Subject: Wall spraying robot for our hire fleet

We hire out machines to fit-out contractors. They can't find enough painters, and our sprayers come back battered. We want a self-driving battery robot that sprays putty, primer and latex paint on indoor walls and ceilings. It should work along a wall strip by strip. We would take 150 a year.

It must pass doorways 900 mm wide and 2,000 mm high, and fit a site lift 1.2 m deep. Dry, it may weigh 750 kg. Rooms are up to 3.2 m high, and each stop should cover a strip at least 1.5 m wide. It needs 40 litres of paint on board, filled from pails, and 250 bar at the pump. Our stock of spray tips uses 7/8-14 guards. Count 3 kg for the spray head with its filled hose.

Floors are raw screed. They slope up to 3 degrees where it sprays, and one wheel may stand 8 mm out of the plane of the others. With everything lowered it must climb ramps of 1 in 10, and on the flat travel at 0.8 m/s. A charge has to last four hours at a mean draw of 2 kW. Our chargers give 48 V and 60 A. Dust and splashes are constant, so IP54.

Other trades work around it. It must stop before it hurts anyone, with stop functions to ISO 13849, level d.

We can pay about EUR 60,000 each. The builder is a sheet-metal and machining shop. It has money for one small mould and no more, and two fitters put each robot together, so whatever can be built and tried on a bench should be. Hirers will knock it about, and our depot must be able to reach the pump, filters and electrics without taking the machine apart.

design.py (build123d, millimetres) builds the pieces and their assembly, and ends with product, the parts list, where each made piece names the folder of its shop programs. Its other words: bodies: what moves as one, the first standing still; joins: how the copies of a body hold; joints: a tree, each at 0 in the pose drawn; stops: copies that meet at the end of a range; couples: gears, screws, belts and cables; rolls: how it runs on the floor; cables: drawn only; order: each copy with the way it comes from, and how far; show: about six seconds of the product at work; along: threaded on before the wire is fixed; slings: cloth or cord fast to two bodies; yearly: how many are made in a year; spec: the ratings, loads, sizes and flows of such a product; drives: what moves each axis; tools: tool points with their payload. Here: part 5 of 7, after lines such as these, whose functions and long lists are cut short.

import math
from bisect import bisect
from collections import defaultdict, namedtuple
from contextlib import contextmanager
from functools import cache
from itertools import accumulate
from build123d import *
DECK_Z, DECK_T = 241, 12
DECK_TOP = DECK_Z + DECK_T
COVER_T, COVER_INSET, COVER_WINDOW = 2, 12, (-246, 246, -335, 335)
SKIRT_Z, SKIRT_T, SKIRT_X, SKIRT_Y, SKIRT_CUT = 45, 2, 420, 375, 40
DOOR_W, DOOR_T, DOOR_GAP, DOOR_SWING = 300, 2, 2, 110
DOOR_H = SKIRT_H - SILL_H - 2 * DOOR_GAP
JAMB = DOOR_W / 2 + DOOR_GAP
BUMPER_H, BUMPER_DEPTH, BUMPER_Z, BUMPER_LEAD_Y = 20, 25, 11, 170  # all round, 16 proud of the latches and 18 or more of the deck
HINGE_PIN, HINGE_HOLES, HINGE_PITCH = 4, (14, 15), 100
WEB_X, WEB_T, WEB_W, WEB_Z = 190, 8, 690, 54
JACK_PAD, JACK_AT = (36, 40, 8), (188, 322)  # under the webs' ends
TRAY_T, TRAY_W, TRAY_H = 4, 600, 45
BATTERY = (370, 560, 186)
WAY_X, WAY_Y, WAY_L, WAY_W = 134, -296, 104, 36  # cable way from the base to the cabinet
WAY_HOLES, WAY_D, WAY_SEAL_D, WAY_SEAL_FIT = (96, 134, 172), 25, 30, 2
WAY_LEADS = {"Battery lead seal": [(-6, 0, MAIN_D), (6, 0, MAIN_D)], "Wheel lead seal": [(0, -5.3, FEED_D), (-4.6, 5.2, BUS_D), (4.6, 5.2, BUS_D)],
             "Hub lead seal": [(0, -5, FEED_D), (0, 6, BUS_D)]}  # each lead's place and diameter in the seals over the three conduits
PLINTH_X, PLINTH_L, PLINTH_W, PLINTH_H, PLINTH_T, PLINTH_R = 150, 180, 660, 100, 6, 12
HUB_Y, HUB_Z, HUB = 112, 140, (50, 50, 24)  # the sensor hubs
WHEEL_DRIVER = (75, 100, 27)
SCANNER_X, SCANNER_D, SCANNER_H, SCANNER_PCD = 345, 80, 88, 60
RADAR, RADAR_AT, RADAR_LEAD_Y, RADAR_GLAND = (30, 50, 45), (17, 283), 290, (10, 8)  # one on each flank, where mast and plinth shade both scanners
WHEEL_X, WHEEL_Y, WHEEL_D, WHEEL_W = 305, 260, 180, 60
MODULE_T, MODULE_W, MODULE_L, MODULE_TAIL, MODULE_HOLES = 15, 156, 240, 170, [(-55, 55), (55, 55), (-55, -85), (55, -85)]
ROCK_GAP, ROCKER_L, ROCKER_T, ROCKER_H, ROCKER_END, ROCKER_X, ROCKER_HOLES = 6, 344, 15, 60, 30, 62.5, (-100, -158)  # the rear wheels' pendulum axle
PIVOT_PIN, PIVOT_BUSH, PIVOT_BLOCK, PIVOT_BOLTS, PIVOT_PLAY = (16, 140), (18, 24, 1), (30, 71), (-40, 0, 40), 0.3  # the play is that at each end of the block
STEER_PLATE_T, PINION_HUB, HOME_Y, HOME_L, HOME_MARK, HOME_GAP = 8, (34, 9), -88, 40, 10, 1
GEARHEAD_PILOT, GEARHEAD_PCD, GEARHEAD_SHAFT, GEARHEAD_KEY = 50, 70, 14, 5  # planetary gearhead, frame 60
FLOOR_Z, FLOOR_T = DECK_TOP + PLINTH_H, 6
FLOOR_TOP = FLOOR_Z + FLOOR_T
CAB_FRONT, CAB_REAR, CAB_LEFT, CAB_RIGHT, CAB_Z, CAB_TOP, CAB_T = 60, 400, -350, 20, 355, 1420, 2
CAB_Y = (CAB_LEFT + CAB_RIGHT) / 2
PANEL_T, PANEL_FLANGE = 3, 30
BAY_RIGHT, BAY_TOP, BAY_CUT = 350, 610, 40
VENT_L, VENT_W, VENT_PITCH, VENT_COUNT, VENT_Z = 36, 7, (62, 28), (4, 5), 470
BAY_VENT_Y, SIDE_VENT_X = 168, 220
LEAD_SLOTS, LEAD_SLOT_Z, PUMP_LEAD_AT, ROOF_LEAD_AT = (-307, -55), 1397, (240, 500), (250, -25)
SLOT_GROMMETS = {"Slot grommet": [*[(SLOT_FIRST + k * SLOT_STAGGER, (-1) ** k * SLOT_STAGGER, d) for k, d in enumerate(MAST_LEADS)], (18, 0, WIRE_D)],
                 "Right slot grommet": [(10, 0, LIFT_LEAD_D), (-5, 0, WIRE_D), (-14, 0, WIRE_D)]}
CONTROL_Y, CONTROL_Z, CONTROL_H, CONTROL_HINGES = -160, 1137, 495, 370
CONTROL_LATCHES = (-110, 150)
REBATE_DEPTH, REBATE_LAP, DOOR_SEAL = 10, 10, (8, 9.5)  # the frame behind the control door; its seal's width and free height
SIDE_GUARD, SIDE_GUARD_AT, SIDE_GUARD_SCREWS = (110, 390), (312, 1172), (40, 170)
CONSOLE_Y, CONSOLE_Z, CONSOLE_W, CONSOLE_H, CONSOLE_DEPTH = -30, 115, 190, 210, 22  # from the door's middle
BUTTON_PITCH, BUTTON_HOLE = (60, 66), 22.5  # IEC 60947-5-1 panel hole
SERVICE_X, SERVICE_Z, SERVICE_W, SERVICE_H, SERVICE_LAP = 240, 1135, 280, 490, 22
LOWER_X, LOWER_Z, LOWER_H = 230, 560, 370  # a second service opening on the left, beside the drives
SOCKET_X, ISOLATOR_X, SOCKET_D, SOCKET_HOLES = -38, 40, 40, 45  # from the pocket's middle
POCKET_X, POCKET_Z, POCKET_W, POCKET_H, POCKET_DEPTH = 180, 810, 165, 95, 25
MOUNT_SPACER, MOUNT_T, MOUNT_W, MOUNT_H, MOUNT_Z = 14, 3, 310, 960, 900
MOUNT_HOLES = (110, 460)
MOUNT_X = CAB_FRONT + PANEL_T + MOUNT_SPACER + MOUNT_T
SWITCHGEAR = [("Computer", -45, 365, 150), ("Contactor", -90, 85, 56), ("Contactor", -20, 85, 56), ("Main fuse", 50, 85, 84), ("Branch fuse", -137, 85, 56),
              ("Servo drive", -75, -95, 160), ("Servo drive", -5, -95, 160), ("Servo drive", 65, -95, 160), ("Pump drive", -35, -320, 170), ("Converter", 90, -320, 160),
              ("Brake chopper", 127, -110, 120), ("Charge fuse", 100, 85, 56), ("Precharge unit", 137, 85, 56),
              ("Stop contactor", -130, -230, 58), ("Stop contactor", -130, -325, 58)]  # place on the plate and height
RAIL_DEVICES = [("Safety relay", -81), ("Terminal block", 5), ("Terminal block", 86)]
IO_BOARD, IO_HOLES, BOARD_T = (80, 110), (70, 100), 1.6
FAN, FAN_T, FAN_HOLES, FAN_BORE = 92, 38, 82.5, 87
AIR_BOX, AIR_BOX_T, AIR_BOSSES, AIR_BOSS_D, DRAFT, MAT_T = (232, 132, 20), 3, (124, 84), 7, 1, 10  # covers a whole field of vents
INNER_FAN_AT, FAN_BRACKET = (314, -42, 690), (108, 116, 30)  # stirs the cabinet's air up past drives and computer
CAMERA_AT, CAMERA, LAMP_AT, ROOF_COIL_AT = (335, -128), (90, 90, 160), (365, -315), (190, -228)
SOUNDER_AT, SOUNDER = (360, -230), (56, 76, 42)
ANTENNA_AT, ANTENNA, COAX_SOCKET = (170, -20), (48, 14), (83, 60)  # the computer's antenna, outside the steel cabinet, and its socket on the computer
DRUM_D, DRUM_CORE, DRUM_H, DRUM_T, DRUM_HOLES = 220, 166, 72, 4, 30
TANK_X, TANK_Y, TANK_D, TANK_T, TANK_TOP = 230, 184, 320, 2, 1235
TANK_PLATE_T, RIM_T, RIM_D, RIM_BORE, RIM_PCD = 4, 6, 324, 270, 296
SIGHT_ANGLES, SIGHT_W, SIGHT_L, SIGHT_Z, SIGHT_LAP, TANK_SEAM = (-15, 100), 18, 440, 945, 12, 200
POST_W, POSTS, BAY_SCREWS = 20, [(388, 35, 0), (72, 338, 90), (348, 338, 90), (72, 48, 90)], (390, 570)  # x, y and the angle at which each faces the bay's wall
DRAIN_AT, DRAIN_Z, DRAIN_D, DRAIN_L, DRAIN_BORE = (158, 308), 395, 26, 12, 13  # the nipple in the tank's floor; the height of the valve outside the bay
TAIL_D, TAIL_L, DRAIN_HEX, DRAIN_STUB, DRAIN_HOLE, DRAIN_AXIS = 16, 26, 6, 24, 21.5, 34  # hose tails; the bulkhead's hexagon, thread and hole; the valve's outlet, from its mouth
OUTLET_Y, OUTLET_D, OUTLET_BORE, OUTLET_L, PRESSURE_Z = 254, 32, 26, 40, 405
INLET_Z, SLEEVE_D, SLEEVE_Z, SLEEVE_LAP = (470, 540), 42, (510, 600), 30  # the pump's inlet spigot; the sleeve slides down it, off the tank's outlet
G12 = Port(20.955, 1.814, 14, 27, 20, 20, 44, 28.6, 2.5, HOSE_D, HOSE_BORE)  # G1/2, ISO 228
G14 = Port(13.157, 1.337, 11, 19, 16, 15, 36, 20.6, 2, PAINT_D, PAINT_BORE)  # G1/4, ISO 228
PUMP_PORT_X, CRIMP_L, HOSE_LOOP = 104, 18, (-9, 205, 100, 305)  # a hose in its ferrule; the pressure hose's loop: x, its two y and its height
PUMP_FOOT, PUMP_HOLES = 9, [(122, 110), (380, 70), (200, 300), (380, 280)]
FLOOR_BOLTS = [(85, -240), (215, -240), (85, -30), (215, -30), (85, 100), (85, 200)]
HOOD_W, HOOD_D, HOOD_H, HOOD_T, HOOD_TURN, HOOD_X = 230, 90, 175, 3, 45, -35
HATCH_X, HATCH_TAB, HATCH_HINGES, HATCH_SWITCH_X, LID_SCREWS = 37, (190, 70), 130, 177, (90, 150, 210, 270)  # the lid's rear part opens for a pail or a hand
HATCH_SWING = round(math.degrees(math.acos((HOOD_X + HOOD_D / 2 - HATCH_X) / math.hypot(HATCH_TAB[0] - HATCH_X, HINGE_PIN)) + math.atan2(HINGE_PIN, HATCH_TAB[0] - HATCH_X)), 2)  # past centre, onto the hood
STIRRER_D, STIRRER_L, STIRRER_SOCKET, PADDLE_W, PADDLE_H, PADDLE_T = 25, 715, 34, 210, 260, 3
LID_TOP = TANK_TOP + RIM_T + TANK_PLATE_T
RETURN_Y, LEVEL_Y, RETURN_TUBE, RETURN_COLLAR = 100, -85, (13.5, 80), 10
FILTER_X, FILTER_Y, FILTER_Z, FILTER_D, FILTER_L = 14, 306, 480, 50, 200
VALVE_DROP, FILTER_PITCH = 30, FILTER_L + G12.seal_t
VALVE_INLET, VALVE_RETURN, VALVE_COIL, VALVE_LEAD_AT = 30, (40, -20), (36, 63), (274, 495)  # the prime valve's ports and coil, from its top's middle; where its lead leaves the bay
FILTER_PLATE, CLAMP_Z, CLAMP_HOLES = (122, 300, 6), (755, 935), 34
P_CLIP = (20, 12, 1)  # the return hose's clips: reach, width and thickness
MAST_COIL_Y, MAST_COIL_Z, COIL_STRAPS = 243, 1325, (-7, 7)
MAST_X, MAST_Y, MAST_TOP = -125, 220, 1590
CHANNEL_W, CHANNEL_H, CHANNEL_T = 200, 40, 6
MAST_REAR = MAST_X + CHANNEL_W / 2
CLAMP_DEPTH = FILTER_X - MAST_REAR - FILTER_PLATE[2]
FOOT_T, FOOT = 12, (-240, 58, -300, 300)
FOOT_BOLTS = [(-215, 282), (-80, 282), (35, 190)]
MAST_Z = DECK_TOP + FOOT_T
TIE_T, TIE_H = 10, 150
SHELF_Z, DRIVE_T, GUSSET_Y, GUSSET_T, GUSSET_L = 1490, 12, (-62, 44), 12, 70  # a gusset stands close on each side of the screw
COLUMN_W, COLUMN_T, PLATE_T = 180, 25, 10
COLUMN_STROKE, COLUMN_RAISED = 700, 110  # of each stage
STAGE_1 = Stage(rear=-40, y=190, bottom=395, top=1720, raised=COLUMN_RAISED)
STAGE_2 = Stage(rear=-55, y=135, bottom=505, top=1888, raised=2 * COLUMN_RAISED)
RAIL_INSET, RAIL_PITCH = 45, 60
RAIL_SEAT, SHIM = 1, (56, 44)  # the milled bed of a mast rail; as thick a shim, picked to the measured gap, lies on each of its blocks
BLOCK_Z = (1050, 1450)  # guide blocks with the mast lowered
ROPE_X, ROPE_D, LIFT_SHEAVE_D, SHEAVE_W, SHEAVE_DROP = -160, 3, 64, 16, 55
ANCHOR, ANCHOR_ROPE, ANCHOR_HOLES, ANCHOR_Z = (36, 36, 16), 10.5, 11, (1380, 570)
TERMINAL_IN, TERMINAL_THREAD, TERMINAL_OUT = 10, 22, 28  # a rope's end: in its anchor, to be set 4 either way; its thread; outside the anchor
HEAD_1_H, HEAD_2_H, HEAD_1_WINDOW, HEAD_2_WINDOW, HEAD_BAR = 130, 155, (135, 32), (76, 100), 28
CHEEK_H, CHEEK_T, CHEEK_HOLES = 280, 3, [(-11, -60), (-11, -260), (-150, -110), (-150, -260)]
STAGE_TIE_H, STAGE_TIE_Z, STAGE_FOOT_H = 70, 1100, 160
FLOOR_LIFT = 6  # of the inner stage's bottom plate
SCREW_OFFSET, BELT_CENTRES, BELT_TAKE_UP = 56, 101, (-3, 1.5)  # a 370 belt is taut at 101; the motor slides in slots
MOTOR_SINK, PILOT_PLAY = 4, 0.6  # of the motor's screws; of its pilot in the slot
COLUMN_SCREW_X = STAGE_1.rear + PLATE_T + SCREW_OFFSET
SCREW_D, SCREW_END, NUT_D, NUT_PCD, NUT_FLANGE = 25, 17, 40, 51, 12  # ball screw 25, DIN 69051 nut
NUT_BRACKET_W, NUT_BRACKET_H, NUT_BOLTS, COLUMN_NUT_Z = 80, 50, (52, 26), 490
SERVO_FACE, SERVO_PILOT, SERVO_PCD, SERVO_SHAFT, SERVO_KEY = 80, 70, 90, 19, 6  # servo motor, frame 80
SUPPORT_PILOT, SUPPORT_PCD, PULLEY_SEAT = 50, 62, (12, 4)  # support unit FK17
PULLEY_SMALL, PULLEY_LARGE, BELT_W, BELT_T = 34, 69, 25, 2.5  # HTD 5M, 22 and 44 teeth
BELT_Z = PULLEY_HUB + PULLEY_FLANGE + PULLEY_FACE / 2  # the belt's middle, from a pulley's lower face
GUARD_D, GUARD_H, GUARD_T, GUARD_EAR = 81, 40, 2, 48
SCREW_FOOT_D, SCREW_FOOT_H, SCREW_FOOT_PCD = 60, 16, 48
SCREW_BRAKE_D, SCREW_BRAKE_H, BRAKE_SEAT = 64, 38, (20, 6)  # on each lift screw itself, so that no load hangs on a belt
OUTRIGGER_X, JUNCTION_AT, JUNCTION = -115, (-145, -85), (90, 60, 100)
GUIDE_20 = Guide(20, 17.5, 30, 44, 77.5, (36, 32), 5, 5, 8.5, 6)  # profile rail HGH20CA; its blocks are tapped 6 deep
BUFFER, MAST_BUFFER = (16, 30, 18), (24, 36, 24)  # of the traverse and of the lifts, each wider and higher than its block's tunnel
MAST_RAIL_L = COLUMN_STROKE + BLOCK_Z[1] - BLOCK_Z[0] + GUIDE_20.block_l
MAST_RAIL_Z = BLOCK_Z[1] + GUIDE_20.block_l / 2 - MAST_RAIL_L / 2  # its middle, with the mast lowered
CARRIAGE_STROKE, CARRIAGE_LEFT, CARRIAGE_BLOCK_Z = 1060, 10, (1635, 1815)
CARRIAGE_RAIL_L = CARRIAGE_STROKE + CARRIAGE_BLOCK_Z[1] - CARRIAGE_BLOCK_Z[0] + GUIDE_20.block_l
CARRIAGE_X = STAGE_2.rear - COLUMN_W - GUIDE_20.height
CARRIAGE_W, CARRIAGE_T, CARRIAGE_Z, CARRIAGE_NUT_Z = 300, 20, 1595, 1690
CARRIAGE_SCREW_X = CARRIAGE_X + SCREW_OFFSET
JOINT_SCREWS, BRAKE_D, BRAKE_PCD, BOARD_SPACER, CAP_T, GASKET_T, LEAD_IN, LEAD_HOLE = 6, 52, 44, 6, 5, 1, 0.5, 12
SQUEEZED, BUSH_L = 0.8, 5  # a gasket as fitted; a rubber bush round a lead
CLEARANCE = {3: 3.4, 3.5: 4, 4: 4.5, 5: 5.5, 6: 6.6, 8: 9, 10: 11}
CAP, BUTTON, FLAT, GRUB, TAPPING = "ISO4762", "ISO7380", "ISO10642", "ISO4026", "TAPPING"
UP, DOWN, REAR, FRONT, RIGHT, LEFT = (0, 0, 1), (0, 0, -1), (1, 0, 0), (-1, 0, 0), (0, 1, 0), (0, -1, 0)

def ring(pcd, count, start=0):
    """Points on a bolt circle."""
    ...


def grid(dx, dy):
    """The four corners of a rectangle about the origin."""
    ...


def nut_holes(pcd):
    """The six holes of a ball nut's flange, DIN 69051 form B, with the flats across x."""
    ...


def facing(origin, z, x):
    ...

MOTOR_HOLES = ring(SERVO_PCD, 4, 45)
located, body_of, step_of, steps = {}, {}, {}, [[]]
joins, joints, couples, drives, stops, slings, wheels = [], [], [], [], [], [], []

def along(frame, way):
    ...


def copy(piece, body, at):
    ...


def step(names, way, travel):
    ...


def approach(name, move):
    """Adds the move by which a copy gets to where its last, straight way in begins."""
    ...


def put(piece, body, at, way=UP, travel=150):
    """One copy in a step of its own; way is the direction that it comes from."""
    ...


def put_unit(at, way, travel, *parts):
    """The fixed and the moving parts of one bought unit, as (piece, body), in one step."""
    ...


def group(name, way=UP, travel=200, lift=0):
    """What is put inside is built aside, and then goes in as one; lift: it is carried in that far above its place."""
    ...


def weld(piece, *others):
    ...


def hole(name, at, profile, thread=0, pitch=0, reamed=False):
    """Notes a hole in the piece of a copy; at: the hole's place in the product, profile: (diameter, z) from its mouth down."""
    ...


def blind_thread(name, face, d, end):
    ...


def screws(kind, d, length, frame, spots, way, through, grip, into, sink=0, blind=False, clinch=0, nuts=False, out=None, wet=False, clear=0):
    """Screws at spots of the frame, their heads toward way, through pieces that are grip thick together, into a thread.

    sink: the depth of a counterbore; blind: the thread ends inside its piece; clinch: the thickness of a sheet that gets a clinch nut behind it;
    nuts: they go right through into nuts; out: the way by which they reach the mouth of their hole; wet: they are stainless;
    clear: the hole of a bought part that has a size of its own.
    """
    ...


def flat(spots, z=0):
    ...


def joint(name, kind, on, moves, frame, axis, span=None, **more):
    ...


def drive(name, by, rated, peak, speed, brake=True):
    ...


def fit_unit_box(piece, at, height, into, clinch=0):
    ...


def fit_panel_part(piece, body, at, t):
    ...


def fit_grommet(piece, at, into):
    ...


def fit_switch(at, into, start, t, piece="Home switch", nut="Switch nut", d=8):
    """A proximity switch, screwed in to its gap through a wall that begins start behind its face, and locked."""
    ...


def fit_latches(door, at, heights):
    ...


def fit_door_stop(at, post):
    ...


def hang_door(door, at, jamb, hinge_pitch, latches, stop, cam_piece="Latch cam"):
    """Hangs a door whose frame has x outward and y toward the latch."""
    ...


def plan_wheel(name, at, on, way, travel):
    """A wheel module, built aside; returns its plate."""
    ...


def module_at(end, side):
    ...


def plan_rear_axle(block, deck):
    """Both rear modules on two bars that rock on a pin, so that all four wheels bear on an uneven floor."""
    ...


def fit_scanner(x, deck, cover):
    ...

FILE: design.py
def plan_base():
    world, half_turn = Location(), Rot(0, 0, 180)
    deck = put("Deck", "frame", Pos(0, 0, DECK_Z))
    webs = [put("Cross web", "frame", turn * facing((WEB_X, 0, WEB_Z), REAR, RIGHT), DOWN, 30) for turn in (world, half_turn)]
    plinth = put("Plinth", "frame", Pos(PLINTH_X, 0, DECK_TOP + PLINTH_H / 2), UP, 30)
    weld(deck, *webs, plinth)  # MAG, stitched
    for turn, web in zip((world, half_turn), webs):
        weld(web, *[put("Jack pad", "frame", turn * Pos(JACK_AT[0], side * JACK_AT[1], WEB_Z), DOWN, 20) for side in (-1, 1)])
    with group("battery in its tray", DOWN, 220):  # charged in place; to change it or a wheel module the robot is jacked up on its four pads
        tray = put("Battery tray", "frame", Pos(0, 0, SKIRT_Z))
        battery = put("Battery", "frame", Pos(0, 0, SKIRT_Z + TRAY_T), UP, 60)
        screws(BUTTON, 8, 16, world, flat(grid(BATTERY[0] - 70, BATTERY[1] - 80), SKIRT_Z), DOWN, [tray], TRAY_T, battery)
    for turn, web in zip((world, half_turn), webs):
        screws(CAP, 8, 12, turn, [(WEB_X + WEB_T + TRAY_T, y, SKIRT_Z + 30) for y in (-140, 0, 140)], REAR, [tray], TRAY_T, web)
        for side in (-1, 1):
            fit_unit_box("Wheel driver", turn * facing((WEB_X + WEB_T, side * 42, 162), REAR, RIGHT), WHEEL_DRIVER[1], web)
        fit_unit_box("Sensor hub", turn * facing((WEB_X + WEB_T, along(turn, RIGHT)[1] * HUB_Y, HUB_Z), REAR, RIGHT), HUB[1], web)
    block = put("Pivot block", "frame", Pos(WHEEL_X, 0, DECK_Z), DOWN, 220)
    screws(FLAT, 8, 30, located[block], [(x, 0, DECK_T) for x in PIVOT_BOLTS], UP, [deck], DECK_T, block, blind=True)
    middle, turns, corners, sills = DECK_Z - DOOR_GAP - DOOR_H / 2, {"rear": world, "front": half_turn}, {}, []
    doors = (("rear door", Pos(SKIRT_X, 0, middle), ("rear", -1), ("rear", 1)), ("left door", facing((0, -SKIRT_Y, middle), UP, LEFT), ("front", 1), ("rear", -1)),
             ("right door", facing((0, SKIRT_Y, middle), DOWN, RIGHT), ("front", -1), ("rear", 1)))
    with group("skirt", DOWN, 210):
        for end, turn in turns.items():
            for piece, side in (("Right skirt corner", 1), ("Left skirt corner", -1)):
                corners[end, side] = put(piece, "frame", turn * Pos(0, 0, SKIRT_Z), UP, 30)
        round_ = [corners[key] for key in (("rear", -1), ("rear", 1), ("front", -1), ("front", 1))]
        for k, reach in enumerate((SKIRT_X, SKIRT_Y) * 2):
            sills.append(put("Door sill", "frame", Rot(0, 0, 90 * k) * Pos(reach, 0, SKIRT_Z), DOWN, 30))
            weld(sills[k], round_[k], round_[(k + 1) % 4])  # MAG, ground flush
        door_stops = [fit_door_stop(at, corners[post]) for _, at, _, post in doors]
    for (end, side), corner in corners.items():
        spots = [(JAMB + 65, side * (SKIRT_Y - 20)), (SKIRT_X - 90, side * (SKIRT_Y - 20)), (SKIRT_X - 20, side * (JAMB + 25)), (SKIRT_X - 20, side * (SKIRT_Y - 85))]
        screws(BUTTON, 6, 12, turns[end], flat(spots, DECK_Z - SKIRT_T), DOWN, [corner], SKIRT_T, deck)
    front = put("Front skirt", "frame", Pos(-SKIRT_X, 0, SKIRT_Z), FRONT, 40)
    screws(BUTTON, 6, 12, world, [(20 - SKIRT_X, y, DECK_Z - SKIRT_T) for y in (-70, 70)], DOWN, [front], SKIRT_T, deck)
    for x in WAY_HOLES:
        joins.append([put("Conduit", "frame", Pos(x, WAY_Y, DECK_TOP + PLINTH_H / 2), UP, 110), plinth, "glue"])
    for name, side in (("front left", -1), ("front right", 1)):
        plate = plan_wheel(name, at := module_at(-1, side), "frame", DOWN, 260)
        screws(FLAT, 8, 30, at, flat(MODULE_HOLES, DECK_TOP), UP, [deck], DECK_T + ROCK_GAP, plate)
    for end, piece in ((1, "Rear deck cover"), (-1, "Front deck cover")):
        cover = put(piece, "frame", Pos(0, 0, DECK_TOP), (end, 0, 0), 260)
        spots = [(x, y) for x, y in (*grid(760, 240), *grid(200, 704)) if x * end > 0]
        screws(BUTTON, 5, 12, world, flat(spots, DECK_TOP + COVER_T), UP, [cover], COVER_T, deck)
    fit_scanner(SCANNER_X, deck, "Rear deck cover-1")
    plan_rear_axle(block, deck)
    for (name, at, jamb, _), stop in zip(doors, door_stops):
        with group(name, along(at, REAR), 40):
            latches = fit_latches(door := put("Base door", name, at), at, [0])
        hang_door(door, at, corners[jamb], HINGE_PITCH, latches, stop)
    for (end, side), corner in corners.items():
        at = located[corner] * Pos(0, 0, BUMPER_Z)
        joins.append([put("Bumper", "frame", at * Rot(90 - 90 * side, 0, 0), along(at, (0.7, 0.7 * side, 0)), 40), corner, "glue"])
    for turn, side in ((world, -1), (half_turn, 1)):
        at = Pos(PLINTH_X, side * PLINTH_W / 2, DECK_TOP + PLINTH_H / 2) * turn
        with group(f"plinth lid {side}", (0, side, 0), 60):
            lid = put("Plinth lid", "frame", at)
            pull = put("Pull", "frame", at * facing((0, 0, 0), LEFT, REAR), (0, side, 0), 20)
            screws(BUTTON, 4, 10, at, [(0, PANEL_T, z) for z in (-28, 28)], RIGHT, [lid], PANEL_T, pull)
        for way in (-1, 1):
            screws(BUTTON, 5, 12, at, [(way * PLINTH_L / 2, 20, 0)], (way, 0, 0), [plinth], PLINTH_T + 0.2, lid, clinch=PANEL_T)
    return deck, plinth


def plan_guide(rail_piece, g, length, first, at, into, block_piece, block_body, block_spots, bed=0):
    """A rail along x of its frame, with its two blocks and a buffer at each end; bed: how deep its seat is milled."""
    body, out = body_of[into], along(at, UP)
    rail = put(rail_piece, body, at, out, 30)
    screws(CAP, g.rail_screw, 20, at, [(x - length / 2, 0, g.rail_h) for x in range(first, int(length), RAIL_PITCH)], UP, [rail], g.rail_h, into, sink=g.sunk, blind=g is GUIDE_20, clear=g.rail_hole)
    blocks = [put(block_piece, block_body, at * Pos(x, 0, 0), along(at, REAR), length / 2 - x + g.block_l) for x in block_spots]
    piece, size = ("Mast buffer", MAST_BUFFER[0]) if g is GUIDE_20 else ("Buffer", BUFFER[0])
    ends = [(side * (length + size) / 2, 0) for side in (-1, 1)]
    step(buffers := [copy(piece, body, at * Pos(x, y, bed)) for x, y in ends], out, 30)
    if g is GUIDE_20:
        for buffer in buffers:
            screws(CAP, 8, 30, located[buffer], [(0, 0, MAST_BUFFER[2])], UP, [buffer], MAST_BUFFER[2], into, sink=8.5, blind=True)
    else:
        screws(CAP, 5, 25, at, flat(ends, BUFFER[2]), UP, [], BUFFER[2], into)
    return blocks, buffers


def bolt_blocks(g, blocks, plate, t, length, sink, shim=0):
    """The counterbore keeps each screw off the floor of the block's thread. A shim slides in from the front."""
    for block in blocks:
        through = [plate, put("Guide shim", body_of[block], located[block] * Pos(0, 0, g.height), FRONT, 160)] if shim else [plate]
        screws(CAP, g.block_screw, length, located[block], flat(grid(*g.holes), g.height + shim + t), UP, through, shim + t, block, sink=sink)


def slide(name, on, moves, axis, span, guide):
    blocks, buffers = guide
    joint(name, "slide", on, moves, Pos(located[blocks[0]].position), axis, span)
    stops.extend({"joint": name, "at": end, "between": [block, buffer]} for end, block, buffer in zip(span, blocks, buffers))


def fit_terminals(anchor, ends, window=None):
    """A rope's swivelling stud is screwed into the anchor and locked with a nut; window: the way by which it is reached, to draw the rope taut."""
    for end in ends:
        at = located[anchor] * facing((end * ANCHOR[0] / 2, 0, ANCHOR_ROPE), (end, 0, 0), RIGHT)
        blind_thread(anchor, at, 5, -TERMINAL_IN - 4.5)
        with group(name := f"{anchor} rope end {end}", along(at, UP), TERMINAL_IN + 2):
            put("Rope terminal", body_of[anchor], at)
            put("Nut", body_of[anchor], at, along(at, DOWN), TERMINAL_IN + 6)
        if window:
            approach("@" + name, window)


def fit_anchor(at, into, ends=(-1, 1), blind=False):
    anchor = put("Rope anchor", body_of[into], at, along(at, UP), 20)
    screws(CAP, 5, 25, at, [(0, side * ANCHOR_HOLES, ANCHOR[2]) for side in (-1, 1)], UP, [anchor], ANCHOR[2], into, blind=blind)
    fit_terminals(anchor, ends)
    return anchor


def fit_sheave(name, piece, at, way, into, d, length, inset):
    """A sheave in a window of a plate, on a screw that comes in from the plate's edge, inset away."""
    body = body_of[into]
    put_unit(at, way, 80, (piece, name), (piece + " sleeve", body))
    screws(FLAT, d, length, at, [(0, 0, inset)], UP, [into], inset + SHEAVE_W / 2, into, blind=True)
    joint(name, "hinge", body, name, at, UP)


def fit_screw_foot(at, into, screw_body):
    foot = put("Screw foot", body_of[into], at, UP, 30)
    outer, inner = put_unit(at * Pos(0, 0, SCREW_FOOT_H - 11), UP, 20, ("Foot bearing", body_of[into]), ("Foot bearing inner", screw_body))
    joins.append([outer, foot, "glue"])
    brake_, _ = put_unit(at * Pos(0, 0, SCREW_FOOT_H), UP, 20, ("Screw brake", body_of[into]), ("Screw brake hub", screw_body))
    screws(CAP, 5, 65, at, flat(ring(SCREW_FOOT_PCD, 3), SCREW_FOOT_H + SCREW_BRAKE_H), UP, [brake_, foot], SCREW_FOOT_H + SCREW_BRAKE_H, into)
    return inner


def lock_pulley(wheel, d, bore, length):
    """The key carries the torque; a set screw, square to it and sunk below the teeth's roots, keeps the pulley on its shoulder."""
    at = located[wheel] * facing((0, bore / 2 + length, BELT_Z), RIGHT, UP)
    hole(wheel, at, [(CLEARANCE[5], d / 2), (CLEARANCE[5], 0)])
    screws(GRUB, 5, length, at, [(0, 0, 0)], UP, [], 0, wheel, out=(0, 0, (d - bore) / 2 - length))


def plan_lift_drive(name, plate_piece, on, at, bracket, foot_ring, lead, rated):
    """Plate, screw, nut, motor and belt, built aside and lowered into place."""
    screw_body, motor_body = f"{name} screw", f"{name} motor"
    motor_at, top = at * Pos(BELT_CENTRES, 0, 0), Pos(0, 0, DRIVE_T + 1)
    with group(f"{name} drive", UP, 1450):
        plate = put(plate_piece, on, at)
        support, _ = put_unit(at, DOWN, 30, ("Screw support", on), ("Screw support sleeve", screw_body))
        screws(CAP, 6, 25, at, flat(ring(SUPPORT_PCD, 4, 45), -22), DOWN, [support], 22, plate, sink=10)
        screw = put(f"{name.title()} screw", screw_body, at, DOWN, 100)
        steps[-1][-1]["put"].append(nut := copy(f"{name.title()} nut", body_of[bracket], located[bracket]))
        motor, shaft = put_unit(motor_at, DOWN, 60, ("Lift motor", on), ("Lift motor shaft", motor_body))
        screws(BUTTON, 6, 30, motor_at, flat(MOTOR_HOLES, DRIVE_T - MOTOR_SINK), UP, [motor], DRIVE_T - MOTOR_SINK + 12, motor, nuts=True)
        with group(f"{name} belt", UP, 40):  # the belt doesn't pass over a flange, so the pulleys go on inside it
            large, small = put("Screw pulley", screw_body, at * top), put("Motor pulley", motor_body, motor_at * top, UP, 40)
            lock_pulley(large, PULLEY_LARGE, PULLEY_SEAT[0], 8)
            lock_pulley(small, PULLEY_SMALL, SERVO_SHAFT, 5)
            belt = copy("Belt", on, at * top * Pos(0, 0, BELT_Z - BELT_W / 2))
            steps[-1].append({"put": [belt], "in_place": "wound"})
    for side in (-1, 1):
        screws(CAP, 6, 25, located[bracket], [(x, y, NUT_FLANGE) for x, y in nut_holes(NUT_PCD) if y * side > 0], UP, [nut], NUT_FLANGE, bracket, blind=True, out=(0, side * 50, 0))
    joins.append([screw, foot_ring, "press"])  # a push fit that lets the screw's foot slide as it warms
    joint(screw_body, "hinge", on, screw_body, at, UP)
    joint(motor_body, "hinge", on, motor_body, motor_at, UP)
    couples.append({"follows": screw_body, "drive": name, "ratio": -360 / lead, "between": [screw, nut], "unit": True})
    couples.append({"follows": motor_body, "drive": screw_body, "between": [small, large], "belt": belt})
    drive(name, (motor, shaft), rated, 2.5 * rated, 25 * lead)  # 3.2 Nm and 3000 rpm through the 2:1 belt
    return plate


def fit_belt_guard(plate):
    guard = put("Belt guard", body_of[plate], located[plate] * Pos(0, 0, DRIVE_T), UP, 50)
    screws(BUTTON, 4, 12, located[plate], [(x, 0, DRIVE_T + 4) for x in (-GUARD_EAR, BELT_CENTRES + GUARD_EAR)], UP, [guard], 4, plate)


def fit_stage_plate(piece, stage, z, bolts, columns):
    plate = put(piece, body_of[columns[0]], facing((stage.rear, 0, z), REAR, RIGHT), REAR, 40)
    bolt_stage_plate(plate, stage, bolts, columns)


def bolt_stage_plate(plate, stage, bolts, columns):
    for side, member in zip((-1, 1), columns):
        screws(FLAT, 8, 25, located[plate], [(side * (stage.y - COLUMN_T / 2), z, PLATE_T) for z in bolts], UP, [plate], PLATE_T, member, blind=True)


def dress_column(member, stage, side, block_body):
    """A column's cheek, rail, blocks and buffers."""
    out, body = (0, side, 0), body_of[member]
    at = facing((stage.rear, side * (stage.y + CHEEK_T / 2), stage.top), LEFT, REAR)
    cheek = put("Cheek", body, at, out, 20)
    screws(BUTTON, 4, 10, at, flat(CHEEK_HOLES, -side * CHEEK_T / 2), (0, 0, -side), [cheek], CHEEK_T, member, blind=True)
    at = facing((stage.rear - RAIL_INSET, side * (stage.y - RAIL_SEAT), MAST_RAIL_Z + stage.raised), out, UP)
    return cheek, plan_guide("Mast rail", GUIDE_20, MAST_RAIL_L, 27, at, member, "Mast block", block_body, [z - MAST_RAIL_Z - COLUMN_RAISED for z in BLOCK_Z], RAIL_SEAT)


def plan_inner_stage():
    stage, body, world = STAGE_2, "inner stage", Location()
    floor_z = stage.bottom + FLOOR_LIFT
    bottom = put("Inner bottom plate", body, Pos(CARRIAGE_SCREW_X, 0, floor_z))
    foot_ring = fit_screw_foot(Pos(CARRIAGE_SCREW_X, 0, floor_z + DRIVE_T), bottom, "carriage screw")
    columns, guides, front = [], [], []
    for side, piece in ((-1, "Left inner column"), (1, "Right inner column")):
        columns.append(member := put(piece, body, Pos(stage.rear, side * stage.y, stage.bottom), (0, side, 0), 40))
        screws(CAP, 6, 30, world, [(stage.rear - x, side * stage.y, floor_z + DRIVE_T / 2) for x in (20, 80, 150)], (0, side, 0), [member], COLUMN_T, bottom, sink=6.5, blind=True)
        fit_anchor(facing((ROPE_X, side * stage.y, ANCHOR_Z[1]), (0, side, 0), UP), member, (1,), True)
        cheek, guide = dress_column(member, stage, side, "outer stage")
        guides.append(guide)
        if side < 0:
            outrigger = put("Outrigger", body, facing((OUTRIGGER_X, -stage.y - CHEEK_T, stage.top), REAR, RIGHT), LEFT, 30)
            screws(CAP, 6, 40, world, [(OUTRIGGER_X + PLATE_T / 2, COLUMN_T - stage.y, stage.top - z) for z in (11, 35)], RIGHT, [member, cheek], COLUMN_T + CHEEK_T, outrigger, blind=True)
        middle = CARRIAGE_BLOCK_Z[1] + GUIDE_20.block_l / 2 + CARRIAGE_LEFT - CARRIAGE_RAIL_L / 2
        at = facing((stage.rear - COLUMN_W, side * (stage.y - COLUMN_T / 2), middle), FRONT, UP)
        front.append(plan_guide("Carriage rail", GUIDE_20, CARRIAGE_RAIL_L, 29, at, member, "Mast block", "carriage", [z - middle for z in CARRIAGE_BLOCK_Z]))
    fit_stage_plate("Inner head plate", stage, stage.top + DRIVE_T - HEAD_2_H / 2, (-55, 45), columns)
    fit_stage_plate("Inner tie", stage, STAGE_TIE_Z, (-18, 18), columns)
    with group("carriage", FRONT, 130):
        plate = put("Carriage plate", "carriage", Pos(CARRIAGE_X, 0, CARRIAGE_Z))
        bracket = put("Nut bracket", "carriage", Pos(CARRIAGE_SCREW_X, 0, CARRIAGE_NUT_Z), REAR, 30)
        screws(CAP, 8, 25, located[bracket], [(-SCREW_OFFSET - CARRIAGE_T, y, z - NUT_BRACKET_H / 2) for y, z in grid(*NUT_BOLTS)], FRONT, [plate], CARRIAGE_T, bracket, sink=10, blind=True)
    bolt_blocks(GUIDE_20, front[0][0] + front[1][0], plate, CARRIAGE_T, 20, 5.3)
    top = plan_lift_drive("carriage", "Inner top plate", body, Pos(CARRIAGE_SCREW_X, 0, stage.top), bracket, foot_ring, 20, 1700)
    for side, member in zip((-1, 1), columns):
        screws(CAP, 8, 25, world, [(stage.rear - x, side * (stage.y - COLUMN_T / 2), stage.top + DRIVE_T) for x in (32, 150)], UP, [top], DRIVE_T, member, blind=True)
    fit_belt_guard(top)
    fit_unit_box("Junction box", Pos(*JUNCTION_AT, stage.top + DRIVE_T) * Rot(0, 0, 90), JUNCTION[0], top)
    slide("carriage", body, "carriage", UP, (CARRIAGE_LEFT - CARRIAGE_STROKE, CARRIAGE_LEFT), front[0])
    return guides, plate, outrigger


def plan_mast(deck):
    world, stage, body = Location(), STAGE_1, "outer stage"
    span = (-COLUMN_RAISED, COLUMN_STROKE - COLUMN_RAISED)
    with group("mast", FRONT, 600, lift=10):
        foot = put("Mast foot", "frame", Pos(0, 0, DECK_TOP))
        channels = [put(piece, "frame", Pos(MAST_X, side * MAST_Y, MAST_Z) * Rot(0, 0, 90 - 90 * side), UP, 30) for side, piece in ((-1, "Left mast channel"), (1, "Right mast channel"))]
        tie = put("Mast tie", "frame", facing((MAST_REAR, 0, MAST_TOP), REAR, RIGHT), REAR, 30)
        gussets = [put("Gusset", "frame", Pos(MAST_REAR + TIE_T, y, SHELF_Z), REAR, 30) for y in GUSSET_Y]
        weld(foot, *channels)  # MAG, in a jig
        weld(tie, *channels, *gussets)
        foot_ring = fit_screw_foot(Pos(COLUMN_SCREW_X, 0, MAST_Z) * Rot(0, 0, 90), foot, "column screw")
        with group("stages", FRONT, 400):
            inner_guides, carriage, outrigger = plan_inner_stage()
            columns, guides = [], []
            for side, piece, (blocks, _) in zip((-1, 1), ("Left outer column", "Right outer column"), inner_guides):
                columns.append(member := put(piece, body, Pos(stage.rear, side * stage.y, stage.bottom), (0, side, 0), 40))
                bolt_blocks(GUIDE_20, blocks, member, COLUMN_T, 25, 5.3 + RAIL_SEAT, RAIL_SEAT)
                at = facing((ROPE_X, side * (stage.y - COLUMN_T / 2), stage.top - SHEAVE_DROP), FRONT, UP)
                fit_sheave(f"{'left' if side < 0 else 'right'} rope sheave", "Lift sheave", at, (0, side, 0), member, 8, 80, ROPE_X - stage.rear + COLUMN_W)
                guides.append(dress_column(member, stage, side, "frame")[1])
            fit_stage_plate("Outer head plate", stage, stage.top - HEAD_1_H / 2, (-45, 45), columns)
            fit_stage_plate("Outer tie", stage, STAGE_TIE_Z, (-18, 18), columns)
            with group("stage foot", REAR, 40):
                plate = put("Outer foot plate", body, facing((stage.rear, 0, stage.bottom + STAGE_FOOT_H / 2), REAR, RIGHT))
                bracket = put("Nut bracket", body, Pos(COLUMN_SCREW_X, 0, COLUMN_NUT_Z), REAR, 30)
                screws(FLAT, 8, 25, located[bracket], [(-SCREW_OFFSET - PLATE_T, y, z - NUT_BRACKET_H / 2) for y, z in grid(*NUT_BOLTS)], FRONT, [plate], PLATE_T, bracket, blind=True)
            bolt_stage_plate(plate, stage, (-60, 0, 60), columns)
        for side, channel, (blocks, _) in zip((-1, 1), channels, guides):
            bolt_blocks(GUIDE_20, blocks, channel, CHANNEL_T, 12, 0, RAIL_SEAT)
            at = facing((ROPE_X, side * MAST_Y, ANCHOR_Z[0]), (0, -side, 0), UP)
            anchor = put("Rope anchor", "frame", at, FRONT, 100)
            screws(CAP, 5, 30, at, [(0, way * ANCHOR_HOLES, -CHANNEL_T) for way in (-1, 1)], DOWN, [channel, anchor], CHANNEL_T + ANCHOR[2], anchor, nuts=True)
            fit_terminals(anchor, (1,))
        shelf = plan_lift_drive("column", "Drive shelf", "frame", Pos(COLUMN_SCREW_X, 0, SHELF_Z) * Rot(0, 0, 90), bracket, foot_ring, 10, 3400)
        for gusset in gussets:
            screws(CAP, 6, 25, located[gusset], [(x, 0, DRIVE_T) for x in (36, 58)], UP, [shelf], DRIVE_T, gusset, blind=True)
        fit_belt_guard(shelf)
        fit_switch(facing((ROPE_X - 30, -stage.y - HOME_GAP, MAST_Z + 50), RIGHT, UP), channels[0], MAST_Y - stage.y - HOME_GAP, CHANNEL_T, "Mast switch", "Hatch switch nut", 12)
        for side in (-1, 1):
            fit_unit_box("Flank radar", Pos(RADAR_AT[0], side * RADAR_AT[1], MAST_Z) * Rot(0, 0, 90 * side), RADAR[1], foot)
        fit_unit_box("Inclinometer", facing((MAST_REAR + TIE_T, -150, MAST_TOP - 50), REAR, RIGHT), 46, tie)
        plan_filters(channels[1])
    screws(CAP, 10, 25, world, [(x, side * y, MAST_Z) for x, y in FOOT_BOLTS for side in (-1, 1)], UP, [foot], FOOT_T, deck)
    slide("column", "frame", body, UP, span, (guides[0][0][::-1], guides[0][1][::-1]))
    slide("inner stage", body, "inner stage", UP, span, (inner_guides[0][0][::-1], inner_guides[0][1][::-1]))
    couples.append({"follows": "inner stage", "drive": "column", "ratio": 1, "cable": True})
    return carriage, outrigger


def fit_coil(at, into, way, travel, clinch=0):
    drum = put("Hose drum", "frame", at, way, travel)
    screws(BUTTON, 6, 12, at, [(side * DRUM_HOLES, 0, DRUM_T) for side in (-1, 1)], UP, [drum], DRUM_T, into, clinch=clinch)
    steps[-1].append({"put": [copy("Hose coil", "frame", at)], "in_place": "wound"})


def fit_sealed(piece, at, port=G12, seal="Bonded seal"):
    """A fitting, screwed onto a stub over a bonded seal."""
    put(seal, "frame", at, along(at, UP), 50)
    return put(piece, "frame", at * Pos(0, 0, port.seal_t), along(at, UP), 50)


def lay_hose(piece, ends, how, clips=(), at=Location()):
    """A hose is bent into its place; one that is crimped comes with its unions on"""
    steps[-1].append({"put": [name := copy(piece, "frame", at)], "in_place": "threaded"})
    joins.extend([*([name, end, how] for end in ends), *([clip, name, "clamp"] for clip in clips)])


def fit_fan(at, onto, t):
    fan = put("Fan", "frame", at, along(at, UP), 40)
    screws(CAP, 4, 45, at, flat(grid(FAN_HOLES, FAN_HOLES), FAN_T), UP, [fan, onto], FAN_T + t, onto, nuts=True)


def fit_air_filter(at, wall, fan=True):
    """Box, fan and mat behind a field of vents; at: its middle, on the wall's inner face."""
    with group(f"{'filter fan' if fan else 'outlet filter'} on {wall}", along(at, UP), 40):
        box_ = put("Filter box", "frame", at)
        if fan:
            fit_fan(at * Pos(0, 0, AIR_BOX[2]), box_, AIR_BOX_T)
        joins.append([put("Filter mat", "frame", at, along(at, DOWN), MAT_T + 2), box_, "press"])
    screws(TAPPING, 3.5, 13, at, flat(grid(*AIR_BOSSES), -CAB_T), DOWN, [wall], CAB_T, box_)


def close_opening(at, height, panel, gasket, wall):
    spots = [(side * (SERVICE_W - SERVICE_LAP) / 2, k * (height / 2 - 30), SQUEEZED + CAB_T) for side in (-1, 1) for k in (-1, 0, 1)]
    screws(BUTTON, 5, 8, at, spots, UP, [panel, gasket], SQUEEZED + CAB_T, wall, clinch=CAB_T)


def plan_filters(channel):
    """The clamps' screws go in from the open front of the plate, and their nuts lie above the bay."""
    width, _, t = FILTER_PLATE
    world, y, valve_at = Location(), MAST_Y + CHANNEL_H - 17, Pos(FILTER_X, FILTER_Y, FILTER_Z)
    plate = put("Filter plate", "frame", facing((MAST_REAR, MAST_Y + 10 + width / 2, sum(CLAMP_Z) / 2), REAR, RIGHT), REAR, 30)
    screws(BUTTON, 6, 12, world, [(MAST_REAR + t, y, z) for z in (CLAMP_Z[0] - 40, CLAMP_Z[1] + 40)], REAR, [plate], t, channel)
    step(backs := [copy("Filter clamp", "frame", Pos(FILTER_X, FILTER_Y, z)) for z in CLAMP_Z], REAR, 30)
    with group("filter train", REAR, 60):
        put("Prime valve", "frame", valve_at)
        filters = [fit_sealed("Filter", valve_at * Pos(0, 0, k * FILTER_PITCH)) for k in range(3)]
        fit_sealed("Hose union", valve_at * Pos(0, 0, 3 * FILTER_PITCH))
        fit_sealed("Hose union", valve_at * facing((0, -VALVE_INLET, -VALVE_DROP), LEFT, REAR))
    for z, back, housing in zip(CLAMP_Z, backs, filters[1:]):
        half = put("Filter clamp", "frame", Pos(FILTER_X, FILTER_Y, z) * Rot(0, 0, 180), REAR, 40)
        clip = put("Return clip", "frame", Pos(FILTER_X + CLAMP_DEPTH, FILTER_Y + CLAMP_HOLES, z), REAR, 20)
        for side, more in ((-1, []), (1, [clip])):
            screws(CAP, 6, 80, world, [(MAST_REAR, FILTER_Y + side * CLAMP_HOLES, z)], FRONT, [plate, back, half, *more], t + 2 * CLAMP_DEPTH + len(more) * P_CLIP[2], plate, nuts=True)
        joins.append([half, housing, "clamp"])
    fit_coil(facing((MAST_REAR, MAST_COIL_Y, MAST_COIL_Z), REAR, UP), channel, RIGHT, 200)


def plan_paint_hoses():
    """From the pump to the prime valve, and from the valve's only other outlet back into the tank."""
    valve_at = located["Prime valve-1"]
    lay_hose("Pressure hose", ["Hose union-1", "Hose union-3"], "crimp")
    ends = [fit_sealed("Return union", at, G14, "Return seal") for at in (valve_at * Pos(0, *VALVE_RETURN), located["Return nipple-1"] * Pos(0, 0, RETURN_COLLAR))]
    lay_hose("Return hose", ends, "crimp", ["Return clip-1", "Return clip-2"])

def plan_cabinet(plinth):
    world, door_at = Location(), Pos(CAB_REAR, CONTROL_Y, CONTROL_Z)
    pocket_at = facing((POCKET_X, CAB_LEFT + CAB_T + POCKET_DEPTH, POCKET_Z), LEFT, REAR)
    rebate_at = door_at * facing((-CAB_T - REBATE_DEPTH, 0, 0), REAR, RIGHT)
    with group("cabinet weldment", UP, 100):
        floor = put("Cabinet floor", "frame", Pos(0, 0, FLOOR_Z))
        step(posts := [copy("Tank post", "frame", Pos(x, y, FLOOR_TOP) * Rot(0, 0, angle)) for x, y, angle in POSTS], UP, 30)
        shell_ = put("Cabinet shell", "frame", Pos(0, 0, CAB_Z), UP, 270)
        partition = put("Partition", "frame", Pos(0, 0, FLOOR_TOP), FRONT, 330)
        bay_front = put("Bay front", "frame", Pos(0, 0, CAB_Z), FRONT, 30)
        bracket = put("Fan bracket", "frame", Pos(*INNER_FAN_AT), LEFT, 30)
        pocket = put("Socket pocket", "frame", pocket_at, RIGHT, 30)
        rebate = put("Door frame", "frame", rebate_at, FRONT, 20)
        weld(floor, *posts, shell_, partition)  # MAG, stitched; these seams and those of roof and front panel get a bead of sealant
        weld(shell_, partition, pocket, rebate)  # the corners of pocket, door frame and console are welded shut
        weld(bay_front, *posts[1::2])
        weld(partition, bracket)
        fit_grommet("Pump lead grommet", facing((PUMP_LEAD_AT[0], CAB_RIGHT - CAB_T, PUMP_LEAD_AT[1]), LEFT, REAR), partition)
        fit_grommet("Small grommet", facing((CAB_FRONT, *VALVE_LEAD_AT), FRONT, UP), bay_front)
        for x, piece in zip(WAY_HOLES, WAY_LEADS):
            fit_grommet(piece, Pos(x, WAY_Y, FLOOR_TOP), floor)
        joins.append([seal := put("Door seal", "frame", rebate_at * Pos(0, 0, CAB_T), REAR, 15), rebate, "glue"])
    for x, y in PUMP_HOLES[::2]:  # room for the tips of the pump's screws
        hole(plinth, Pos(x, y, FLOOR_Z), [(CLEARANCE[8], 0.5), (CLEARANCE[8], -PLINTH_T - 0.5)])
    screws(CAP, 6, 12, world, flat(FLOOR_BOLTS, FLOOR_TOP), UP, [floor], FLOOR_T, plinth)
    fit_air_filter(facing((CAB_REAR - CAB_T, CAB_Y, VENT_Z), FRONT, RIGHT), shell_)  # blows out; the one on the lower panel draws in
    fit_fan(located[bracket], bracket, CAB_T)
    board = facing((MOUNT_X, CAB_Y, MOUNT_Z), REAR, RIGHT)
    with group("wired plate", UP, 1100):
        front = put("Front panel", "frame", Pos(CAB_FRONT, CAB_Y, FLOOR_TOP))
        spots = [(side * MOUNT_HOLES[0], k * MOUNT_HOLES[1]) for side in (-1, 1) for k in (-1, 0, 1)]
        step([copy("Plate spacer", "frame", board * Pos(y, z, -MOUNT_T - MOUNT_SPACER)) for y, z in spots], REAR, 40)
        with group("plate with its nuts", REAR, 40):
            plate = put("Mounting plate", "frame", board)
        screws(CAP, 5, 25, board, flat(spots), UP, [plate], MOUNT_T + MOUNT_SPACER, front, clinch=PANEL_T)
        for y, piece in zip(LEAD_SLOTS, SLOT_GROMMETS):
            fit_grommet(piece, facing((CAB_FRONT + PANEL_T, y, LEAD_SLOT_Z - 1), REAR, RIGHT), front)
        for piece, y, z, height in SWITCHGEAR:
            fit_unit_box(piece, board * Pos(y, z, 0), height, plate, MOUNT_T)
        at = board * Pos(100, 365, BOARD_SPACER)
        step([copy("Board spacer", "frame", at * Pos(x, y, -BOARD_SPACER)) for x, y in grid(*IO_HOLES)], REAR, 20)
        screws(CAP, 3, 12, at, flat(grid(*IO_HOLES), BOARD_T), UP, [put("IO board", "frame", at, REAR, 30)], BOARD_T + BOARD_SPACER, plate)
        at = board * Pos(0, 215, 7.5)
        rail = put("Top hat rail", "frame", at, REAR, 20)
        screws(BUTTON, 5, 8, at, [(x, 0, -6.5) for x in (-132, 132)], UP, [rail], 1, plate, clinch=MOUNT_T)
        for piece, x in RAIL_DEVICES:
            joins.append([put(piece, "frame", at * Pos(x, 0, 0), REAR, 30), rail, "snap"])
    for y, way, side_wall in ((CAB_LEFT, LEFT, shell_), (CAB_RIGHT, RIGHT, partition)):
        screws(BUTTON, 5, 8, world, [(CAB_FRONT + 20, y, z) for z in (660, 1020, 1340)], way, [side_wall], CAB_T + 0.1, front, clinch=PANEL_T)
    for piece, x in (("Charging socket", SOCKET_X), ("Isolator", ISOLATOR_X)):
        at = pocket_at * Pos(x, 0, CAB_T)
        screws(BUTTON, 4, 8, at, flat(grid(SOCKET_HOLES, SOCKET_HOLES), 3), UP, [put(piece, "frame", at, LEFT, 70)], 3, pocket, clinch=CAB_T)
    at = facing((SERVICE_X, CAB_LEFT, SERVICE_Z), LEFT, REAR)
    gasket, panel = put("Service gasket", "frame", at, LEFT, 20), put("Service panel", "frame", at * Pos(0, 0, SQUEEZED), LEFT, 20)
    close_opening(at, SERVICE_H, panel, gasket, shell_)
    at = facing((LOWER_X, CAB_LEFT, LOWER_Z), LEFT, REAR)
    gasket = put("Lower gasket", "frame", at, LEFT, 20)
    with group("lower panel", LEFT, 80):
        panel = put("Lower panel", "frame", at * Pos(0, 0, SQUEEZED))
        fit_air_filter(facing((LOWER_X, CAB_LEFT - SQUEEZED, VENT_Z), RIGHT, REAR), panel)
    close_opening(at, LOWER_H, panel, gasket, shell_)
    with group("control door", REAR, 80):
        door = put("Control door", "control door", door_at)
        console_at = door_at * facing((-DOOR_T - CONSOLE_DEPTH, CONSOLE_Y, CONSOLE_Z), REAR, RIGHT)
        weld(door, put("Console", "control door", console_at, FRONT, 20))
        for k, piece in enumerate(["Main switch", "Button", "Stop button", *["Button"] * 6]):
            fit_panel_part(piece, "control door", console_at * Pos((k % 3 - 1) * BUTTON_PITCH[0], (1 - k // 3) * BUTTON_PITCH[1], CAB_T), CAB_T)
        latches = fit_latches(door, door_at, CONTROL_LATCHES)
    hang_door(door, door_at, shell_, CONTROL_HINGES, latches, seal, "Latch tongue")
    with group("roof", UP, 60):
        roof = put("Roof", "frame", Pos(0, CAB_Y, CAB_TOP))
        at = Pos(*CAMERA_AT, CAB_TOP) * Rot(0, 0, 90)  # it looks left, along the wall, clear of the mast
        screws(BUTTON, 5, 12, at, flat(grid(56, 56), -PANEL_T), DOWN, [roof], PANEL_T, put("Camera", "frame", at, UP, 20))
        fit_panel_part("Lamp", "frame", Pos(*LAMP_AT, CAB_TOP), PANEL_T)
        fit_panel_part("Antenna", "frame", Pos(*ANTENNA_AT, CAB_TOP), PANEL_T)
        fit_unit_box("Sounder", Pos(*SOUNDER_AT, CAB_TOP), SOUNDER[1], roof, PANEL_T)
        fit_grommet("Roof grommet", Pos(*ROOF_LEAD_AT, CAB_TOP), roof)
        fit_coil(Pos(*ROOF_COIL_AT, CAB_TOP), roof, UP, 30, PANEL_T)
    for y, way, side_wall in ((CAB_LEFT, LEFT, shell_), (CAB_RIGHT, RIGHT, partition)):
        screws(BUTTON, 5, 8, world, [(x, y, CAB_TOP - 20) for x in (130, 330)], way, [side_wall], CAB_T + 0.1, roof, clinch=PANEL_T)
    return floor, posts, bay_front, front


def plan_drain(nipple, bay_front):
    """The tank drains through the bay's front to a hand valve, which is shut in work, and from there by a loose hose into a pail."""
    at, deep = facing((CAB_FRONT + CAB_T, DRAIN_AT[1], DRAIN_Z), FRONT, UP), DRAIN_STUB - G12.thread + 1
    bulkhead = put("Drain bulkhead", "frame", at, REAR, DRAIN_STUB + 2)
    put("Bulkhead nut", "frame", at * Pos(0, 0, CAB_T), FRONT, DRAIN_STUB)
    put("Drain valve", "frame", at * Pos(0, 0, deep), FRONT, 20)  # with thread sealant
    seats = [Pos(*DRAIN_AT, BAY_TOP - DRAIN_L - TAIL_L / 2) * Rot(0, 180, 0), at * Pos(0, 0, -DRAIN_HEX - TAIL_L / 2)]
    clips = [put("Drain clip", "frame", seat_, way, TAIL_L) for seat_, way in zip(seats, (DOWN, REAR))]
    lay_hose("Drain hose", [nipple, bulkhead], "press", clips)


def plan_tank(floor, posts, bay_front):
    world, axis = Location(), Pos(TANK_X, TANK_Y, 0)
    pump = put("Pump", "frame", axis * Pos(0, 0, FLOOR_TOP), REAR, 320)
    screws(CAP, 6, 16, world, flat(PUMP_HOLES, FLOOR_TOP + PUMP_FOOT), UP, [pump], PUMP_FOOT, floor)
    fit_sealed("Hose union", facing((PUMP_PORT_X, OUTLET_Y, PRESSURE_Z), FRONT, UP))
    joins.append([put("Hose grommet", "frame", facing((CAB_FRONT, OUTLET_Y, PRESSURE_Z), FRONT, UP), FRONT, 20), bay_front, "press"])
    sleeve = put("Suction sleeve", "frame", Pos(TANK_X, OUTLET_Y, 0), UP, SLEEVE_LAP + 5)
    for z in (SLEEVE_Z[0] + SLEEVE_LAP / 2, SLEEVE_Z[1] - SLEEVE_LAP / 2):
        joins.append([put("Sleeve clip", "frame", Pos(TANK_X, OUTLET_Y, z), UP, 90), sleeve, "clamp"])
    top = axis * Pos(0, 0, TANK_TOP) * Rot(0, 0, HOOD_TURN)
    with group("tank", UP, 850):
        bottom = put("Tank bottom", "frame", axis * Pos(0, 0, BAY_TOP - TANK_PLATE_T))
        outlet = put("Tank outlet", "frame", Pos(TANK_X, OUTLET_Y, BAY_TOP), UP, 50)
        nipple = put("Drain nipple", "frame", Pos(*DRAIN_AT, BAY_TOP), DOWN, 10)
        wall = put("Tank shell", "frame", axis * Pos(0, 0, BAY_TOP), UP, 20)
        rim = put("Tank rim", "frame", top, UP, 20)
        weld(bottom, outlet, nipple, wall)  # TIG, sealed all round
        weld(wall, rim)
        joins.append([put("Strainer", "frame", Pos(TANK_X, OUTLET_Y, BAY_TOP + 3), UP, 680), outlet, "rests"])
        for angle in SIGHT_ANGLES:
            at = axis * Pos(0, 0, SIGHT_Z) * Rot(0, 0, angle)
            bed, strip = (put(piece, "frame", at, along(at, FRONT), 60) for piece in ("Sight gasket", "Sight glass"))
            for name in (bed, strip):
                approach(name, [0, 0, 550])
            joins.extend([[bed, wall, "glue"], [strip, bed, "glue"]])
        fit_switch(top * Pos(HATCH_SWITCH_X, 0, RIM_T - HOME_GAP), rim, -HOME_GAP, RIM_T, "Hatch switch", "Hatch switch nut", 12)
    for post in posts:
        screws(CAP, 8, 16, located[post], [(0, 0, BAY_TOP - FLOOR_TOP)], UP, [bottom], TANK_PLATE_T, post, blind=True)
    joins.extend([sleeve, spigot_, "press"] for spigot_ in (pump, outlet))
    plan_drain(nipple, bay_front)
    at, (x, pitch) = facing((SIDE_GUARD_AT[0], CAB_RIGHT, SIDE_GUARD_AT[1]), RIGHT, REAR), SIDE_GUARD_SCREWS
    screws(BUTTON, 5, 8, at, [(x, k * pitch, CAB_T) for k in (-1, 0, 1)], UP, [put("Side guard", "frame", at, REAR, 150)], CAB_T, "Partition-1", clinch=CAB_T)
    with group("bay wall", RIGHT, 340):
        bay_wall = put("Bay wall", "frame", Pos(0, 0, CAB_Z))
        fit_air_filter(facing((SIDE_VENT_X, BAY_RIGHT - CAB_T, VENT_Z), LEFT, REAR), bay_wall)  # blows over the pump and out by the rear vents
        fit_air_filter(facing((CAB_REAR - CAB_T, BAY_VENT_Y, VENT_Z), FRONT, RIGHT), bay_wall, fan=False)
    for post in posts[:3]:
        screws(BUTTON, 5, 10, located[post], [(POST_W / 2 + CAB_T, 0, z - FLOOR_TOP) for z in BAY_SCREWS], REAR, [bay_wall], CAB_T, post, blind=True)
    on_lid = top * Pos(HOOD_X, 0, LID_TOP - TANK_TOP)
    face, line = on_lid * Pos(0, 0, HOOD_H) * Rot(180, 0, 0), top * facing((HATCH_X, 0, LID_TOP - TANK_TOP), RIGHT, UP)
    with group("stirrer", UP, 750):
        lid = put("Tank lid", "frame", top * Pos(0, 0, RIM_T))
        weld(lid, put("Return nipple", "frame", on_lid * Pos(0, RETURN_Y, 0), UP, RETURN_TUBE[1] + 5))
        wall = put("Hood wall", "frame", on_lid * Pos(-HOOD_D / 2, 0, 0), UP, 20)
        hood = put("Stirrer hood", "frame", on_lid, UP, 20)
        weld(lid, wall, hood)
        weld(wall, hood)
        motor, output = put_unit(face, UP, 50, ("Stirrer motor", "frame"), ("Stirrer motor shaft", "stirrer"))
        screws(BUTTON, 5, 12, face, flat(ring(GEARHEAD_PCD, 4, 45), HOOD_T), UP, [hood], HOOD_T, motor, out=(0, 200, 0))
        at = face * Pos(0, 0, 8) * Rot(180, 0, 0)
        shaft = put("Stirrer shaft", "stirrer", at, DOWN, 200)
        screws(GRUB, 6, 6, at, [(12, 0, -10), (12, 0, -23)], REAR, [], 0, shaft, out=(0, 200, 0))
        blade = at * facing((STIRRER_D / 2, 0, PADDLE_H / 2 - STIRRER_L), REAR, RIGHT)
        screws(BUTTON, 6, 20, blade, [(0, y, PADDLE_T) for y in (-100, 0, 100)], UP, [put("Paddle", "stirrer", blade, along(blade, UP), 20)], PADDLE_T, shaft, wet=True)
        approach(fit_panel_part("Level sensor", "frame", on_lid * Pos(0, LEVEL_Y, 0), TANK_PLATE_T), along(on_lid, (0, -120, 0)))
    screws(CAP, 6, 10, top, flat([ring(RIM_PCD, 1, angle)[0] for angle in LID_SCREWS], LID_TOP - TANK_TOP), UP, [lid], TANK_PLATE_T, rim, wet=True)
    hatch, (y, z) = put("Tank hatch", "tank hatch", top * Pos(0, 0, RIM_T), UP, 30), HINGE_HOLES
    for side in (-1, 1):
        at = line * Pos(0, 0, side * HATCH_HINGES / 2)
        leaf, flap = put_unit(at, UP, 30, ("Hinge leaf", "frame"), ("Hinge flap", "tank hatch"))
        screws(BUTTON, 4, 8, at, [(2.5, -y, -z), (2.5, -y, z)], REAR, [leaf], 2.5, lid, wet=True)
        screws(BUTTON, 4, 8, at, [(2.5, y, -z), (2.5, y, z)], REAR, [flap], 2.5, hatch, wet=True)
    joint("tank hatch", "hinge", "frame", "tank hatch", line * Pos(HINGE_PIN, 0, HATCH_HINGES / 2), DOWN, (0, HATCH_SWING), holds_by="hand")
    stops.extend([{"joint": "tank hatch", "at": 0, "between": [hatch, rim]}, {"joint": "tank hatch", "at": HATCH_SWING, "between": [hatch, hood]}])
    joint("stirrer", "hinge", "frame", "stirrer", face, DOWN)
    drive("stirrer", (motor, output), 12, 25, 360, False)
